**Background**
Laboratory staff keep several hand pipettes within reach and swap between them all day. Lying on the bench, pipettes roll, get soiled and are mixed up. We want a rotating carousel stand that keeps six pipettes of most makes upright and brings any one to the front.

**Goals**
- Holds six pipettes of up to 150 g. Handles are up to 40 mm wide, with a lower shoulder at least 28 mm across. Below it comes a neck of 15 to 21 mm diameter, up to 30 mm long, then a shaft of 6 to 12 mm. Shaft and tip reach up to 160 mm below the shoulder.
- Turns endlessly both ways with at most 1 N at its edge, fully loaded or with three pipettes on one side.
- With three pipettes on one side, the edge sags by at most 3 mm.
- When empty, it neither tips nor breaks if a hand presses 50 N down on the edge of the turning part, and does not tip under a 2 N sideways nudge there.
- Users open it for cleaning and exchange its coloured parts without tools, pulling with no more than 20 N.

**Constraints**
- Empty stand: at most 170 mm across, 260 mm high and 1 kg.
- Indoor use at 5 to 40 °C; it must not bind anywhere in that range.
- Wiped with mild detergent, 70% ethanol or dilute bleach; no autoclaving.
- It stands loose on a smooth bench.
- 10,000 stands a year.
- We are a maker of laboratory plastic goods with an assembly room. Our regular suppliers cover machining, sheet and wire work, castings, mouldings in plastic and rubber, extrusions, coating, printing and catalogue hardware.

## Design

**What holds a pipette**

Finger hooks differ from make to make, so I don't want to hang anything by them. The brief does fix a shoulder, a neck and a shaft, so I use those. The neck drops into a pocket and the shoulder rests on the pocket's rim. An open throat lets the slim shaft in from the side.

One plate of pockets is not enough. A 15 mm neck in a pocket wide enough for 21 mm would swing about. I add a second, smaller disc 45 mm lower, with shallow notches that steady the shafts.

The pockets are 22 mm wide at their tightest edge and the throats 13 mm, so a 12 mm shaft passes and a 15 mm neck stays in. Pocket centres lie 50.5 mm from the axis. With six places they are also 50.5 mm apart, which leaves 10 mm between 40 mm handles. The horns outside the pockets bring the upper disc to 136 mm.

The notch roots lie 41 mm from the axis, so pipettes with their necks central in the pockets lean outward at the top by 4° to 7°, depending on shaft diameter. The upper disc's crown slopes about 11° at the pockets, more than the lean. The shoulder therefore beds outward and keeps the shaft in its notch.

**Staying upright**

A hand pressing 50 N on the edge acts 68 mm from the axis, which is 3.4 N m. The foot is 150 mm across, and its outermost supports are pads on a 131 mm circle. With eight pads the tipping line lies 65.5 × cos 22.5° = 60.5 mm out. Six pads would bring it in to 56.7 mm, and the finished stand would tip at 8.4 × 56.7 / 11.3 = 42 N, so eight it is.

Without ballast the stand weighs about 360 g. A slightly wider foot could then cope with the downward push, but not with the nudge: even at the full 170 mm, with the tipping line about 70 mm out, 3.5 N × 70 / 203 mm is only 1.2 N. I close the foot with a steel plate, 142 × 4 mm, which weighs 0.5 kg. The whole comes to 860 g, or 8.4 N.

**Who carries the tilt**

The first idea is a moulded column that doubles as the bearing post. In polypropylene, about 21 mm outside and 15 mm inside over 125 mm, 3.4 N m bends it by 3400 × 125 / (1300 × 7060) = 0.046 rad. That is 3 mm at the edge, before any creep. No target forbids it for a passing push, but the post's 0.5° of draft would also cost 0.9 mm of play over a 54 mm bearing.

I run a 12 mm stainless axle up through the column instead. Its bending stress is 3400 / 170 = 20 MPa. An M5 screw from below pulls its foot against the steel plate, with the powder coat masked there so that no plastic or paint lies in the joint. At 4 N m the screw pulls about 3.5 kN. Even if settling leaves 1.4 kN, rocking the 11.4 mm foot takes 1400 × 5.7 = 8 N m.

The shell now carries vertical load and hardly any of the tilt. It is screwed to the plate separately, and its top is centred on the axle by a 12.2 mm hole, so it can grow lengthwise.

**One rotor, exchangeable colours**

Discs running separately on the axle would turn independently, and pockets and notches would drift out of line. A rotor moulded in one piece would keep them aligned, but its lower disc would stand in the way of a straight pull from under the upper one. So both discs plug onto a common sleeve. Six ribs in each hub match the six places, and any refit lines up. The ribs have 0.2 mm of play, which lets a pocket and its notch differ by at most about 1.4°.

The sleeve runs on the axle over 54 mm with 0.1 mm of play. Both its ends take either disc, so it has no wrong way up. Each end has two stiff shells that hold the hub square and two snap arms between them. The barbs bend the arms 0.22 mm on the way past a step in the hub. Once home the arms are slack, so they don't creep.

Weight goes from the upper hub through the sleeve and the lower hub to a PTFE washer on the column. With six pipettes that is about 10 N. At a friction of 0.15 and a radius of 9.5 mm it gives 14 N mm, or 0.2 N at the edge.

A bought 25 mm ball knob on an M6 stud keeps the rotor on. It seats on the axle's shoulder, never on the rotor, and leaves 1.1 mm of end play. From 20 to 40 °C the column and rotor outgrow the steel by roughly 0.5 mm, so about 0.6 mm is left for tolerances.

**Materials and how they are formed**

At 10,000 a year the shell, sleeve and both discs are injection moulded.

- **Discs:** tinted polycarbonate, as shells with turned-down rims. At the toe of the upper hub's root fillet the web is 4.4 mm thick. Taking a strip as wide as that 26 mm circle, 50 N gives 50 × 55 / (26 × 4.4² / 6) = 33 MPa. Polycarbonate yields near 60; polypropylene, near 30, would not do.
- **Shell and sleeve:** polypropylene, which stands the cleaning agents and flexes enough for the snap arms. The column has 0.5° of draft outside and 1° inside, to free its long core. The sleeve's barbs stand only 0.24 mm proud, so they strip out of the mould, and its bore is reamed.
- **Axle:** 316 bright bar. The bar's own surface is the journal, so only the ends are turned.
- **Plate:** pierced and blanked in one stroke, then powder coated. Its smallest holes equal its 4 mm thickness.

Knob, washer, screws and self-adhesive pads are catalogue parts.

**Putting it together**

The axle is screwed to the plate first. The shell goes over it and takes three self-tapping screws from below; then the pads are stuck on. The washer drops over the axle. Both discs snap onto the sleeve, this rotor slides down the axle, and the knob goes on last. A user undoes only the last steps, by hand.

**Check against the brief**

- **Six pipettes, 21 mm neck:** the 22 mm pocket takes it, but the lean uses up about half of the spare millimetre. To be tested with a thick neck on a thin shaft, and with a 15 mm neck under a 28 mm shoulder, which can slide off centre until part of the shoulder loses its seat.
- **Reach of 160 mm:** met by calculation. With the neck central, the tip stays more than 20 mm above the foot. But a 15 mm neck can slide about 6 mm outward. Over the 50 mm from shoulder to notch, with notch roots 38.5 mm from the axis, a 6 mm shaft would then lean by (56.5 − 41.5) / 50 = 0.3, or 17°. That would put a long tip 56.5 − 160 × sin 17° = 10 mm from the axis, and the column's radius there is 11 mm. With the roots at 41 mm the shaft leans by (56.5 − 44) / 50 = 0.25, or 14°, and the tip ends 56.5 − 160 × sin 14° = 18 mm out. The roots can't go much further: a 12 mm shaft has its centre at 47 mm, which is also where a 15 mm neck stands when pushed right inward, so that pipette is just upright. To be tested with three pipettes on one side, as sag brings their tips inward.
- **Endless turning with 1 N:** met by calculation; nothing stops the rotor, and it takes about 0.2 N with six pipettes and 0.3 N with three on one side, whose tilt adds friction in the bore.
- **Sag of 3 mm:** nominally 68 × (0.1 / 8.7 + 0.1 / 54) = 0.9 mm. Moulding tolerances on hub and spigot could double that or more. To be tested; this is what I pay for discs that come off.
- **50 N on the edge:** it tips only at 8.4 × 60.5 / 7.5 = 68 N, so tipping is met. The disc's web holds by calculation; its hub and the plastic spigot under the same load are to be tested.
- **2 N nudge, standing loose:** met, 8.4 × 60.5 / 203 = 2.5 N.
- **No tools, 20 N:** the knob and rotor come off by hand. I estimate about 10 N to pull off a disc; to be tested.
- **Size and mass:** met, at 150 mm across (limit 170), 233 mm high (limit 260) and 860 g (limit 1 kg).
- **5 to 40 °C without binding:** to be tested with parts at their tolerance limits. Nominally 0.6 mm of end play is left at 40 °C, and at 5 °C the sleeve's bore loses only about 0.02 of its 0.1 mm.
- **Cleaning:** to be tested for the outside, since ethanol can craze polycarbonate that holds moulding stress; acetone and strong alkali would craze the discs in any case. The axle lies open to the same wiping once the rotor is off. Free-cutting 303 would stand ethanol but not bleach, so the axle is 316, which costs more to drill and thread, and has to be tested with dilute bleach.
- **10,000 a year:** met; every process chosen suits that number.



design.py (build123d, millimetres) builds the pieces and their assembly, and ends with product, the parts list, where each made piece names the folder of its shop programs. Its other words: bodies: what moves as one, the first standing still; joins: how the copies of a body hold; joints: a tree, each at 0 in the pose drawn; after: joints that move first; holds_by: the pair that keeps a setting, or hand, or load; lifts_off: kept on by its weight, or free to be pulled out; stops: copies that meet at the end of a range; followers: pushed along until they touch; order: each copy with the way it comes from, and how far; show: about six seconds of the product at work; comes_out: pulls right out; limbs: a latch, tab or flap that bends as part of its piece; carries: the load of its use; yearly: how many are made in a year; spec: the ratings, loads, sizes and flows of such a product.

FILE: design.py
"""Rotating bench stand for six micropipettes."""
from math import cos, radians, sqrt, tan

from build123d import *


PLACES, ROTOR_ANGLE = 6, -98
DRAFT = 0.5

# Base with column
BASE_D, BASE_WALL = 150, 2.5
RIM_Z, RIM_R, RIM_DRAFT = 1.5, 10, 4
DOME_EDGE_Z, DOME_ANGLE, FLARE_R = 11, 14, 28
COLUMN_D, COLUMN_TOP = 20, 153
CORE_DRAFT, GUIDE_L, GUIDE_PLAY = 1, 6, 0.2  # inside the column, whose top is centred on the axle
RING_D, RIB_T, RIBS = 52, 1.2, 6  # ribs that bear on the ballast
LEDGE_D, RECESS_PLAY = 139, 0.6  # the ballast shuts the shell against this ledge
BOSS_D, BOSS_CIRCLE, BOSSES, PILOT_D, PILOT_DEPTH = 7, 76, 3, 2.8, 10

# Ballast, screws and pads
BALLAST_D, BALLAST_T, AXLE_SCREW_HOLE, SHELL_SCREW_HOLE = 142, 4, 5.5, 4
AXLE_SCREW_D, AXLE_SCREW_PITCH, AXLE_SCREW_L, BUTTON_HEAD = 5, 0.8, 16, (9.5, 2.75)  # ISO 7380 M5
SHELL_SCREW_D, SHELL_SCREW_L, PAN_HEAD = 3.5, 13, (6.6, 2.9)
PAD_D, PAD_SOLE, PAD_H, PAD_CIRCLE, PADS = 10, 8.4, 4, 131, 8

# Discs; drop and depth are measured down from the clear centre
UPPER_D, UPPER_CENTRE_D, UPPER_DROP, UPPER_DEPTH = 136, 67, 7, 11
LOWER_D, LOWER_CENTRE_D, LOWER_DROP, LOWER_DEPTH = 100, 53, 4, 8
POCKET_D, POCKET_CIRCLE, THROAT, HORN_R = 22, 101, 13, 3.5
NOTCH_D, NOTCH_CIRCLE, NOTCH_LIP_R = 12, 94, 8
DISC_SPACING, EDGE_R, SKIRT_DRAFT = 45, 2, 2
CENTRE_STEP, CENTRE_BEVEL = 0.6, 30
SKIRT_WALL, INNER_R = 2.2, 0.7
UPPER_WALL, UPPER_SWELL, UPPER_ROOT_R = 3, 1, 2.5  # the loaded web swells toward its hub
LOWER_WALL = 2.5
HUB_D, HUB_BORE, HUB_L, COLLAR_H = 21, 17, 12, 1
HUB_MOUTH = 17.5  # the barbs catch on the step from bore to mouth
KEY_W, KEY_H, KEY_SETBACK = 2, 1.2, 3
HUB_END, KEY_TOP, KEY_CREST = COLLAR_H - HUB_L, COLLAR_H - KEY_SETBACK, HUB_BORE / 2 - KEY_H
SEAT_L = HUB_L - KEY_SETBACK
SEAT_END_D = HUB_BORE - 2 * SEAT_L * tan(radians(DRAFT))

# Sleeve
SLEEVE_D = 20.5
SLEEVE_L = DISC_SPACING - HUB_L
SPIGOT_L, SPIGOT_PLAY, KEY_PLAY, LEAD_IN = 10.5, 0.1, 0.2, 0.3
ARM_W, ARM_ROOM, ARM_PLAY = 4.8, 0.4, 0.04  # snap arms
BARB, BARB_LAND = 0.24, 0.2  # low enough to strip out of the mould
BEARING_D = 12.1  # reamed
END_PLAY = 1.2  # more than the tolerances and the warming of column and rotor

# Axle and thrust washer
AXLE_D, CHAMFER = 12, 0.7  # bright bar, h9
THREAD_D, PITCH, STUD_L, RELIEF_D, RELIEF_L = 6, 1, 8, 4.6, 2  # ISO metric M6
TAP_DEPTH, DRILL_DEPTH, DRILL_POINT = 14, 16.5, 118
TAP_DRILL = AXLE_SCREW_D - AXLE_SCREW_PITCH
POINT_L = TAP_DRILL / 2 / tan(radians(DRILL_POINT / 2))
WASHER_D, WASHER_BORE, WASHER_T = 20, 13, 1

# Ball knob to DIN 319, form E
BALL_D, BALL_CENTRE = 25, 10
BALL_THREAD_L = 9

# Heights above the bench
BALLAST_TOP = PAD_H + BALLAST_T
SLEEVE_Z = COLUMN_TOP + WASHER_T + HUB_L
LOWER_Z = SLEEVE_Z - COLLAR_H
UPPER_Z = LOWER_Z + DISC_SPACING
KNOB_Z = SLEEVE_Z + SLEEVE_L + SPIGOT_L + END_PLAY

# Heights on the axle, above its foot
SHOULDER_Z = KNOB_Z - BALLAST_TOP
TIP_Z = SHOULDER_Z + STUD_L


def taper(length, angle=DRAFT):
    """What a drafted wall takes off a diameter."""
    return 2 * length * tan(radians(angle))


def drafted(section, z, height, angle):
    """A prism that stands at height z and narrows upward by the angle."""
    floor = Plane.XY.offset(z)
    with BuildPart() as prism:
        with BuildSketch(floor):
            add(section)
        extrude(amount=height)
        draft(prism.faces().sort_by(Axis.Z)[1:-1], floor, angle)
    return prism.part


def turned(*points):
    """A solid of revolution through (diameter, z) points."""
    with BuildPart() as body:
        with BuildSketch(Plane.XZ):
            Polygon(*[(d / 2, z) for d, z in points], align=None)
        revolve(axis=Axis.Z)
    return body.part


def cone(d, z, height, angle=DRAFT):
    """A round that stands at height z and narrows upward by the angle."""
    return turned((0, z), (d, z), (d - taper(height, angle), z + height), (0, z + height))


def bell(inset, top, column_draft):
    """Rim, dome, flare and column as one solid, inset from the outer face."""
    rim_r = BASE_D / 2 - inset
    edge_z = DOME_EDGE_Z - inset / cos(radians(DOME_ANGLE))
    edge_r = rim_r - (edge_z - RIM_Z) * tan(radians(RIM_DRAFT))
    foot_z = edge_z + (edge_r - COLUMN_D / 2) * tan(radians(DOME_ANGLE))
    foot_r = (COLUMN_D + taper(COLUMN_TOP - foot_z)) / 2 - inset
    top_r = foot_r - (top - foot_z) * tan(radians(column_draft))
    with BuildPart() as body:
        with BuildSketch(Plane.XZ) as half:
            Polygon((0, RIM_Z), (rim_r, RIM_Z), (edge_r, edge_z), (foot_r, foot_z), (top_r, top), (0, top), align=None)
            fillet(half.vertices().sort_by_distance((edge_r, edge_z))[0], RIM_R - inset)
            fillet(half.vertices().sort_by_distance((foot_r, foot_z))[0], FLARE_R + inset)
        revolve(axis=Axis.Z)
    return body.part


def make_base():
    """A shell that is screwed down on the ballast; it carries the rotor's weight, the axle its tilt."""
    with BuildSketch() as ribs:
        Circle(BASE_D / 2)
        Circle(LEDGE_D / 2, mode=Mode.SUBTRACT)
        Circle((RING_D + RIB_T) / 2)
        with PolarLocations(LEDGE_D / 4, RIBS):
            Rectangle(BASE_D / 2, RIB_T)
        with PolarLocations(BOSS_CIRCLE / 2, BOSSES):
            Circle(BOSS_D / 2)
        Circle((RING_D - RIB_T) / 2, mode=Mode.SUBTRACT)
    recess_h = BALLAST_TOP - RIM_Z
    with BuildPart() as room:
        add(bell(BASE_WALL, COLUMN_TOP - GUIDE_L, CORE_DRAFT))
        add(drafted(ribs.sketch, BALLAST_TOP, RING_D / 2, -DRAFT), mode=Mode.SUBTRACT)
        add(cone(BALLAST_D + RECESS_PLAY + taper(recess_h, RIM_DRAFT), RIM_Z, recess_h, RIM_DRAFT))
        with PolarLocations(BOSS_CIRCLE / 2, BOSSES):
            add(cone(PILOT_D, BALLAST_TOP, PILOT_DEPTH))
    with BuildPart() as base:
        add(bell(0, COLUMN_TOP, DRAFT))
        add(room.part, mode=Mode.SUBTRACT)
        with Locations((0, 0, COLUMN_TOP)):
            Hole((AXLE_D + GUIDE_PLAY) / 2, GUIDE_L)
    return base.part


def upper_outline(inset):
    """Six pockets for pipette necks up to 21 mm, each behind a throat."""
    with BuildSketch() as outline:
        Circle(UPPER_D / 2 - inset)
        with PolarLocations(POCKET_CIRCLE / 2, PLACES):
            Circle(POCKET_D / 2 + inset, mode=Mode.SUBTRACT)
            Rectangle(POCKET_D, THROAT + 2 * inset, align=(Align.MIN, Align.CENTER), mode=Mode.SUBTRACT)
        fillet([v for v in outline.vertices() if Vector(v).length > POCKET_CIRCLE / 2], HORN_R - inset)
    return outline.sketch


def lower_outline(inset):
    """Six notches that the pipette shafts lean into."""
    with BuildSketch() as outline:
        Circle(LOWER_D / 2 - inset)
        with PolarLocations(NOTCH_CIRCLE / 2, PLACES):
            Circle(NOTCH_D / 2 + inset, mode=Mode.SUBTRACT)
        fillet(outline.vertices(), NOTCH_LIP_R - inset)
    return outline.sketch


def crowned(outline, d, centre_d, drop, depth, inset, edge_r):
    """An outline with drafted sides and a rounded edge, under a spherical crown with a flat top."""
    fall = drop - CENTRE_STEP
    below = ((d**2 - centre_d**2) / 4 - fall**2) / (2 * fall)
    with BuildPart() as body:
        add(drafted(outline, -depth, depth + drop, SKIRT_DRAFT))
        with Locations((0, 0, -CENTRE_STEP - below)):
            Sphere(sqrt(below**2 + centre_d**2 / 4) - inset, rotation=(0, 90, 0), mode=Mode.INTERSECT)
        fillet(body.faces().filter_by(GeomType.SPHERE).edges(), edge_r)
        split(bisect_by=Plane.XY.offset(-CENTRE_STEP - inset), keep=Keep.BOTTOM)
    return body.part


def hub_bore():
    """From its entry at z = 0: the spigot's seat, a 45 degree step for the barbs, and the mouth."""
    mouth = HUB_MOUTH + taper(KEY_SETBACK)
    return turned((0, 0), (HUB_BORE + 2 * LEAD_IN, 0), (HUB_BORE - taper(LEAD_IN), LEAD_IN), (SEAT_END_D, SEAT_L),
                  (HUB_MOUTH, SEAT_L + (HUB_MOUTH - SEAT_END_D) / 2), (mouth, HUB_L - LEAD_IN),
                  (mouth + 2 * LEAD_IN, HUB_L), (0, HUB_L))


def hub_key(entry):
    """It widens away from the entry, as its keyway does."""
    with BuildSketch() as section:
        with Locations((KEY_CREST, 0)):
            Rectangle(2 * KEY_H, KEY_W, align=(Align.MIN, Align.CENTER))
    with BuildPart() as key:
        add(entry * drafted(section.sketch, 0, HUB_L, -DRAFT))
        split(bisect_by=Plane.XY.offset(KEY_TOP), keep=Keep.BOTTOM)
        split(bisect_by=Plane.XY.offset(HUB_END + LEAD_IN))
    return key.part


def make_disc(outline, crown, entry, wall, root_r, swell=0):
    """A shell with a turned-down rim and a keyed hub; the spigot enters the hub at the given place."""
    underside = -CENTRE_STEP - wall
    with BuildPart() as disc:
        add(crowned(outline(0), *crown, 0, EDGE_R))
        add(crowned(outline(SKIRT_WALL), *crown, wall, INNER_R), mode=Mode.SUBTRACT)
        extrude(disc.faces().filter_by(Plane.XY).sort_by(Axis.Z)[-1], CENTRE_STEP, taper=CENTRE_BEVEL)
        if swell:
            add(turned((0, underside), (crown[1] - wall, underside), (HUB_BORE, underside - swell), (0, underside - swell)))
        add(cone(HUB_D - taper(HUB_L), HUB_END, HUB_L, -DRAFT))
        fillet(disc.edges().filter_by(GeomType.CIRCLE).sort_by_distance((HUB_D / 2, 0, underside - swell))[0], root_r)
        add(entry * hub_bore(), mode=Mode.SUBTRACT)
        with PolarLocations(0, PLACES):
            add(hub_key(entry))
    return disc.part


def make_upper_disc():
    from_below = Pos(0, 0, HUB_END)
    return make_disc(upper_outline, (UPPER_D, UPPER_CENTRE_D, UPPER_DROP, UPPER_DEPTH), from_below,
                     UPPER_WALL, UPPER_ROOT_R, UPPER_SWELL)


def make_lower_disc():
    from_above = Pos(0, 0, COLLAR_H) * Rot(180, 0, 0)
    return make_disc(lower_outline, (LOWER_D, LOWER_CENTRE_D, LOWER_DROP, LOWER_DEPTH), from_above, LOWER_WALL, INNER_R)


def snap_arms():
    """Two arms, clear of keys and axle. Each barb has a 45 degree back that lies on the hub's step, and a long lead-in."""
    inside, neck, neck_z = AXLE_D + 2 * ARM_ROOM, SEAT_END_D - ARM_PLAY, SEAT_L + ARM_PLAY
    crest, crest_z = neck + 2 * BARB, neck_z + BARB
    with BuildSketch() as width:
        Rectangle(ARM_W, HUB_D)
    with BuildPart() as arms:
        add(turned((inside, 0), (HUB_BORE - ARM_PLAY, 0), (neck, neck_z), (crest, crest_z), (crest, crest_z + BARB_LAND),
                   (neck - 2 * LEAD_IN, SPIGOT_L), (inside + taper(SPIGOT_L), SPIGOT_L)))
        add(drafted(width.sketch, 0, SPIGOT_L, DRAFT), mode=Mode.INTERSECT)
    return arms.part


def spigot():
    """Two stiff shells fit between the hub's keys and hold it square; the snap arms are slack once it is home."""
    keyway = KEY_W + KEY_PLAY
    gap = HUB_D * tan(radians(180 / PLACES))
    with BuildSketch() as section:
        Circle((HUB_BORE - SPIGOT_PLAY) / 2)
        with PolarLocations(KEY_CREST - SPIGOT_PLAY, 2):
            Rectangle(HUB_D, keyway, align=(Align.MIN, Align.CENTER), mode=Mode.SUBTRACT)
        with PolarLocations(0, 2):
            Polygon((0, -keyway), (gap, HUB_D - keyway), (-gap, HUB_D - keyway), align=None, mode=Mode.SUBTRACT)
        Circle(AXLE_D / 3)
    with BuildPart() as shells:
        add(drafted(section.sketch, 0, SPIGOT_L, DRAFT))
        chamfer(shells.faces().sort_by(Axis.Z)[-1].edges(), LEAD_IN)
    return [shells.part, snap_arms()]


def sleeve_body():
    with BuildPart() as body:
        add(cone(SLEEVE_D, 0, SLEEVE_L))
        with Locations((0, 0, SLEEVE_L), Rot(180, 0, 0)):
            add(spigot())
    return body.part


def make_sleeve():
    """Both ends are alike and one straight bore runs on the axle, so it works either way up."""
    with BuildPart() as sleeve:
        add(sleeve_body())
        Hole(BEARING_D / 2)
    return sleeve.part


def make_axle():
    """Its foot is screwed steel on steel to the ballast; the knob seats on the shoulder under the stud."""
    with BuildPart() as axle:
        with BuildSketch():
            Circle(AXLE_D / 2)
        extrude(amount=SHOULDER_Z)
        top, foot = (axle.faces().sort_by(Axis.Z)[end].edges() for end in (-1, 0))
        chamfer(top, CHAMFER)
        chamfer(foot, LEAD_IN)
        neck_z = SHOULDER_Z + RELIEF_L
        add(turned((0, SHOULDER_Z), (RELIEF_D, SHOULDER_Z), (RELIEF_D, neck_z), (THREAD_D, neck_z),
                   (THREAD_D, TIP_Z - CHAMFER), (THREAD_D - 2 * CHAMFER, TIP_Z), (0, TIP_Z)))
        add(turned((0, 0), (AXLE_SCREW_D, 0), (AXLE_SCREW_D, TAP_DEPTH), (TAP_DRILL, TAP_DEPTH),
                   (TAP_DRILL, DRILL_DEPTH), (0, DRILL_DEPTH + POINT_L)), mode=Mode.SUBTRACT)
    return axle.part


def make_knob():
    with BuildPart() as knob:
        with Locations((0, 0, BALL_CENTRE)):
            Sphere(BALL_D / 2)
        split(bisect_by=Plane.XY)
        Hole(THREAD_D / 2, BALL_THREAD_L)
    return knob.part


def make_ballast():
    with BuildPart() as ballast:
        with BuildSketch():
            Circle(BALLAST_D / 2)
            Circle(AXLE_SCREW_HOLE / 2, mode=Mode.SUBTRACT)
            with PolarLocations(BOSS_CIRCLE / 2, BOSSES):
                Circle(SHELL_SCREW_HOLE / 2, mode=Mode.SUBTRACT)
        extrude(amount=BALLAST_T)
    return ballast.part


def make_thrust_washer():
    return turned((WASHER_BORE, 0), (WASHER_D, 0), (WASHER_D, WASHER_T), (WASHER_BORE, WASHER_T))


def make_screw(d, length, head_d, head_h):
    with BuildPart() as screw:
        add(turned((0, -length), (d, -length), (d, 0), (head_d, 0), (head_d, head_h), (0, head_h)))
        fillet(screw.faces().sort_by(Axis.Z)[-1].edges(), 0.8 * head_h)
    return screw.part


def make_axle_screw():
    return make_screw(AXLE_SCREW_D, AXLE_SCREW_L, *BUTTON_HEAD)


def make_shell_screw():
    return make_screw(SHELL_SCREW_D, SHELL_SCREW_L, *PAN_HEAD)


def make_pad():
    return turned((0, 0), (PAD_D, 0), (PAD_SOLE, -PAD_H), (0, -PAD_H))


if __name__ == "__main__":
    pad, shell_screw = make_pad(), make_shell_screw()
    underside, head_down = Location((0, 0, PAD_H)), Rot(180, 0, 0)
    assembly = Compound(children=[
        Location() * make_base(),  # Base-1
        underside * make_ballast(),  # Ballast-1
        Location((0, 0, BALLAST_TOP)) * make_axle(),  # Axle-1
        underside * head_down * make_axle_screw(),  # Axle screw-1
        *[underside * place * head_down * shell_screw for place in PolarLocations(BOSS_CIRCLE / 2, BOSSES)],  # Shell screw
        *[underside * place * pad for place in PolarLocations(PAD_CIRCLE / 2, PADS)],  # Pad
        Location((0, 0, COLUMN_TOP)) * make_thrust_washer(),  # Thrust washer-1
        Location((0, 0, LOWER_Z), (0, 0, ROTOR_ANGLE)) * make_lower_disc(),  # Lower disc-1
        Location((0, 0, SLEEVE_Z), (0, 0, ROTOR_ANGLE)) * make_sleeve(),  # Sleeve-1
        Location((0, 0, UPPER_Z), (0, 0, ROTOR_ANGLE)) * make_upper_disc(),  # Upper disc-1
        Location((0, 0, KNOB_Z)) * make_knob(),  # Knob-1
    ])

UP, DOWN = [0, 0, 1], [0, 0, -1]
PAD_COPIES = [f"Pad-{n + 1}" for n in range(PADS)]
PIPETTE_N, HAND_N = 1.5, 50
KNOB_OFF = 360 * STUD_L / PITCH
ROTOR_OFF = round(KNOB_Z + STUD_L - COLUMN_TOP + 2 * HUB_L)


def on_rotor(d, angle, z):
    return [round(v, 1) for v in Vector(d / 2, 0, z).rotate(Axis.Z, ROTOR_ANGLE + angle)]


def thread(male, d, pitch, start, end):
    return {"male": male, "d": d, "pitch": pitch, "from": [0, 0, start], "to": [0, 0, end]}


def limb(name, root_z, way, side):
    """A snap arm that bends toward the axle."""
    corners = [(-ARM_W / 2 - LEAD_IN, side * (AXLE_D / 2 - LEAD_IN), root_z),
               (ARM_W / 2 + LEAD_IN, side * HUB_D / 2, root_z + way * HUB_L)]
    return {"name": name, "of": "Sleeve-1", "box": [[pick(pair) for pair in zip(*corners)] for pick in (min, max)],
            "at": on_rotor(2 * KEY_CREST, 90 * side, SLEEVE_Z + root_z),
            "axis": list(Vector(side * way, 0, 0).rotate(Axis.Z, ROTOR_ANGLE)), "range": [0, 1.5]}


ARMS = [(f"{end} arm {n + 1}", f"{end.title()} disc-1", root_z, way, side)
        for end, root_z, way in (("upper", SLEEVE_L, 1), ("lower", 0, -1)) for n, side in enumerate((1, -1))]
POCKET_SEAT = on_rotor(POCKET_CIRCLE - POCKET_D - 2 * EDGE_R, 0, UPPER_Z - 2 * CENTRE_STEP)
UPPER_RIM = on_rotor(UPPER_D, 180 / PLACES, UPPER_Z - UPPER_DEPTH + 1)
LOWER_RIM = on_rotor(LOWER_D, 180 / PLACES, LOWER_Z - LOWER_DEPTH + 1)
BALL_SIDE = [BALL_D / 2, 0, KNOB_Z + BALL_CENTRE]
DISCS = [("upper disc", "Upper disc-1", UPPER_RIM), ("lower disc", "Lower disc-1", LOWER_RIM)]

product = {
    "name": "Rotating stand for six micropipettes",
    "yearly": 10000,
    "pieces": {
        "Base": {"folder": "base", "material": "PP", "finish": "#dcdcd4 plastic"},
        "Upper disc": {"folder": "upper_disc", "material": "PC", "finish": "translucent orange plastic"},
        "Lower disc": {"folder": "lower_disc", "material": "PC", "finish": "translucent orange plastic"},
        "Sleeve": {"folder": "sleeve", "material": "PP", "finish": "#dcdcd4 plastic"},
        "Axle": {"folder": "axle", "material": "stainless steel 316", "finish": "stainless steel",
                 "threads": [thread(True, THREAD_D, PITCH, SHOULDER_Z + RELIEF_L, TIP_Z),
                             thread(False, AXLE_SCREW_D, AXLE_SCREW_PITCH, 0, TAP_DEPTH)]},
        "Ballast": {"folder": "ballast", "material": "mild steel S235", "finish": "light grey paint"},
        "Knob": {"bought": f"ball knob DIN 319 E {BALL_D} M{THREAD_D} with threaded bush", "finish": "white plastic",
                 "material": "melamine", "grams": 13, "threads": [thread(False, THREAD_D, PITCH, 0, BALL_THREAD_L)]},
        "Thrust washer": {"bought": f"PTFE washer {WASHER_BORE} x {WASHER_D} x {WASHER_T}", "finish": "white plastic",
                          "material": "PTFE", "grams": 0.4},
        # The axle's screw is tightened to 4 N m, the shell's to 0.5 N m.
        "Axle screw": {"bought": f"ISO7380 M{AXLE_SCREW_D}x{AXLE_SCREW_L}", "material": "stainless steel 316",
                       "finish": "stainless steel"},
        "Shell screw": {"bought": f"TAPPING {SHELL_SCREW_D}x{SHELL_SCREW_L}", "material": "stainless steel 316",
                        "finish": "stainless steel"},
        "Pad": {"bought": f"FOOT {PAD_D}x{PAD_H}"},
    },
    "bodies": {"base": ["Base-1"], "rotor": ["Sleeve-1"], "upper disc": ["Upper disc-1"], "lower disc": ["Lower disc-1"],
               "knob": ["Knob-1"]},
    # The pads are self-adhesive.
    "joins": [[pad, "Ballast-1", "glue"] for pad in PAD_COPIES],
    "joints": [
        # The sleeve turns freely on the axle; only to slide off does it need the knob removed.
        {"name": "rotor", "type": "turn-slide", "on": "base", "moves": "rotor", "at": [0, 0, SLEEVE_Z], "axis": UP,
         "range": {"slide": [0, ROTOR_OFF]}, "after": {"knob": KNOB_OFF}, "comes_out": True, "lifts_off": True},
        {"name": "knob", "type": "screw", "on": "base", "moves": "knob", "at": [0, 0, KNOB_Z], "axis": UP,
         "pitch": PITCH, "range": [0, KNOB_OFF], "comes_out": True},
        # Two barbed arms at each end of the sleeve snap into the hub.
        {"name": "upper disc", "type": "slide", "on": "rotor", "moves": "upper disc", "at": [0, 0, UPPER_Z], "axis": UP,
         "range": [0, HUB_L], "after": {"knob": KNOB_OFF}, "comes_out": True, "holds_by": ["Upper disc-1", "Sleeve-1"]},
        {"name": "lower disc", "type": "slide", "on": "rotor", "moves": "lower disc", "at": [0, 0, LOWER_Z], "axis": DOWN,
         "range": [0, HUB_L], "after": {"knob": KNOB_OFF, "rotor.slide": ROTOR_OFF}, "comes_out": True,
         "holds_by": ["Lower disc-1", "Sleeve-1"]},
    ],
    "stops": [{"joint": "knob", "at": 0, "between": ["Knob-1", "Axle-1"]},
              {"joint": "rotor.slide", "at": 0, "between": ["Lower disc-1", "Thrust washer-1"]},
              {"joint": "upper disc", "at": 0, "between": ["Upper disc-1", "Sleeve-1"]},
              {"joint": "lower disc", "at": 0, "between": ["Lower disc-1", "Sleeve-1"]}],
    "limbs": [limb(name, *place) for name, _, *place in ARMS],
    "followers": [{"joint": name, "between": [name, disc], "toward": -1} for name, disc, *_ in ARMS],
    "order": [
        {"put": ["Ballast-1"]},
        {"put": ["Axle-1"], "from": UP, "travel": 10},
        {"put": ["Axle screw-1"], "from": DOWN, "travel": 20},
        {"put": ["Base-1"], "from": UP, "travel": 225},
        {"put": [f"Shell screw-{n + 1}" for n in range(BOSSES)], "from": DOWN, "travel": 20},
        {"put": PAD_COPIES, "from": DOWN, "travel": 10},
        {"put": ["Thrust washer-1"], "from": UP, "travel": 75},
        {"group": "carousel", "steps": [{"put": ["Sleeve-1"]}, {"put": ["Lower disc-1"], "from": DOWN, "travel": 20},
                                        {"put": ["Upper disc-1"], "from": UP, "travel": 20}]},
        {"put": ["@carousel"], "from": UP, "travel": 75},
        {"put": ["Knob-1"], "from": UP, "travel": 15},
    ],
    "show": [{"move": {"rotor.turn": 60}, "seconds": 1}, {"move": {"rotor.turn": 120}, "seconds": 1},
             {"move": {"rotor.turn": 360}, "seconds": 2.5}, {"move": {"rotor.turn": 180}, "seconds": 1.5}],
    "carries": [{"on": ["Upper disc-1"], "newtons": PLACES * PIPETTE_N}],
    "spec": {
        "size": [BASE_D, BASE_D, KNOB_Z + BALL_CENTRE + BALL_D / 2], "grams": 860,
        "mates": [], "wetted": [], "meets": ["water", "ethanol", "bleach"], "range_c": [5, 40],
        "loads": [{"on": "Upper disc-1", "newtons": 3 * PIPETTE_N, "way": DOWN, "at": POCKET_SEAT},
                  {"on": "Upper disc-1", "newtons": HAND_N, "way": DOWN, "at": UPPER_RIM}],
        "acts": [
            {"act": "lift", "mate": "bench", "grip": "Base-1", "at": [COLUMN_D / 2, 0, COLUMN_TOP - 40],
             "curve": [[0, 8.4], [50, 8.4]], "source": "worked"},
            {"act": "seat a pipette in a pocket", "mate": "pipette", "hold": "Base-1", "at": POCKET_SEAT,
             "by": ["the pipette's weight"], "curve": [[0, -PIPETTE_N], [39, -PIPETTE_N], [40, 0]], "source": "worked"},
            {"act": "turn the empty carousel one place", "joint": "rotor.turn", "from": 0, "to": 60, "grip": "Upper disc-1",
             "at": UPPER_RIM, "hold": "Base-1", "by": [["Lower disc-1", "Thrust washer-1"], ["Sleeve-1", "Axle-1"]],
             "curve": [[0, 0], [1, 1.2], [4, 1], [60, 1]], "source": "worked"},
            {"act": "turn it one place with six pipettes", "joint": "rotor.turn", "from": 0, "to": 60, "grip": "Upper disc-1",
             "at": UPPER_RIM, "hold": "Base-1", "by": ["sliding friction under the weight of six pipettes"],
             "curve": [[0, 0], [1, 14], [4, 12], [60, 12]], "source": "worked"},
            {"act": "take a pipette out", "mate": "pipette", "hold": "Base-1", "at": POCKET_SEAT,
             "by": ["the pipette's weight"], "curve": [[0, 0], [1, PIPETTE_N], [40, PIPETTE_N]], "source": "worked"},
            {"act": "unscrew the knob", "joint": "knob", "from": 0, "to": KNOB_OFF, "grip": "Knob-1", "at": BALL_SIDE,
             "hold": "Base-1", "by": [["Knob-1", "Axle-1"]],
             "curve": [[0, 0], [2, 300], [10, 5], [KNOB_OFF, 2]], "source": "worked"},
            {"act": "lift the carousel off", "joint": "rotor.slide", "from": 0, "to": ROTOR_OFF, "grip": "Lower disc-1",
             "at": LOWER_RIM, "hold": "Base-1", "by": [["Sleeve-1", "Axle-1"]],
             "curve": [[0, 0], [1, 0.8], [ROTOR_OFF, 0.8]], "source": "worked"},
            *[{"act": f"pull the {joint} off", "joint": joint, "from": 0, "to": HUB_L, "grip": copy, "at": rim,
               "hold": "Sleeve-1", "by": [[copy, "Sleeve-1"]],
               "curve": [[0, 0], [BARB, 9], [1, 1.5], [SEAT_L, 1], [HUB_L, 0]], "source": "worked"}
              for joint, copy, rim in DISCS],
            {"act": "push a disc on", "joint": "upper disc", "from": HUB_L, "to": 0, "grip": "Upper disc-1",
             "at": UPPER_RIM, "hold": "Sleeve-1", "by": [["Upper disc-1", "Sleeve-1"]],
             "curve": [[HUB_L, 0], [10, 0], [9.3, 3], [SEAT_L, 1], [1, 1.5], [BARB, -2], [0, 0]], "source": "worked"},
            {"act": "lower the carousel on the axle", "joint": "rotor.slide", "from": ROTOR_OFF, "to": 0, "grip": "Lower disc-1",
             "at": LOWER_RIM, "hold": "Base-1", "by": [["Sleeve-1", "Axle-1"]],
             "curve": [[ROTOR_OFF, -0.8], [1, -0.8], [0, 0]], "source": "worked"},
            {"act": "tighten the knob", "joint": "knob", "from": KNOB_OFF, "to": 0, "grip": "Knob-1", "at": BALL_SIDE,
             "hold": "Base-1", "by": [["Knob-1", "Axle-1"]],
             "curve": [[KNOB_OFF, 2], [10, 5], [0, 400]], "source": "worked"},
        ],
    },
}
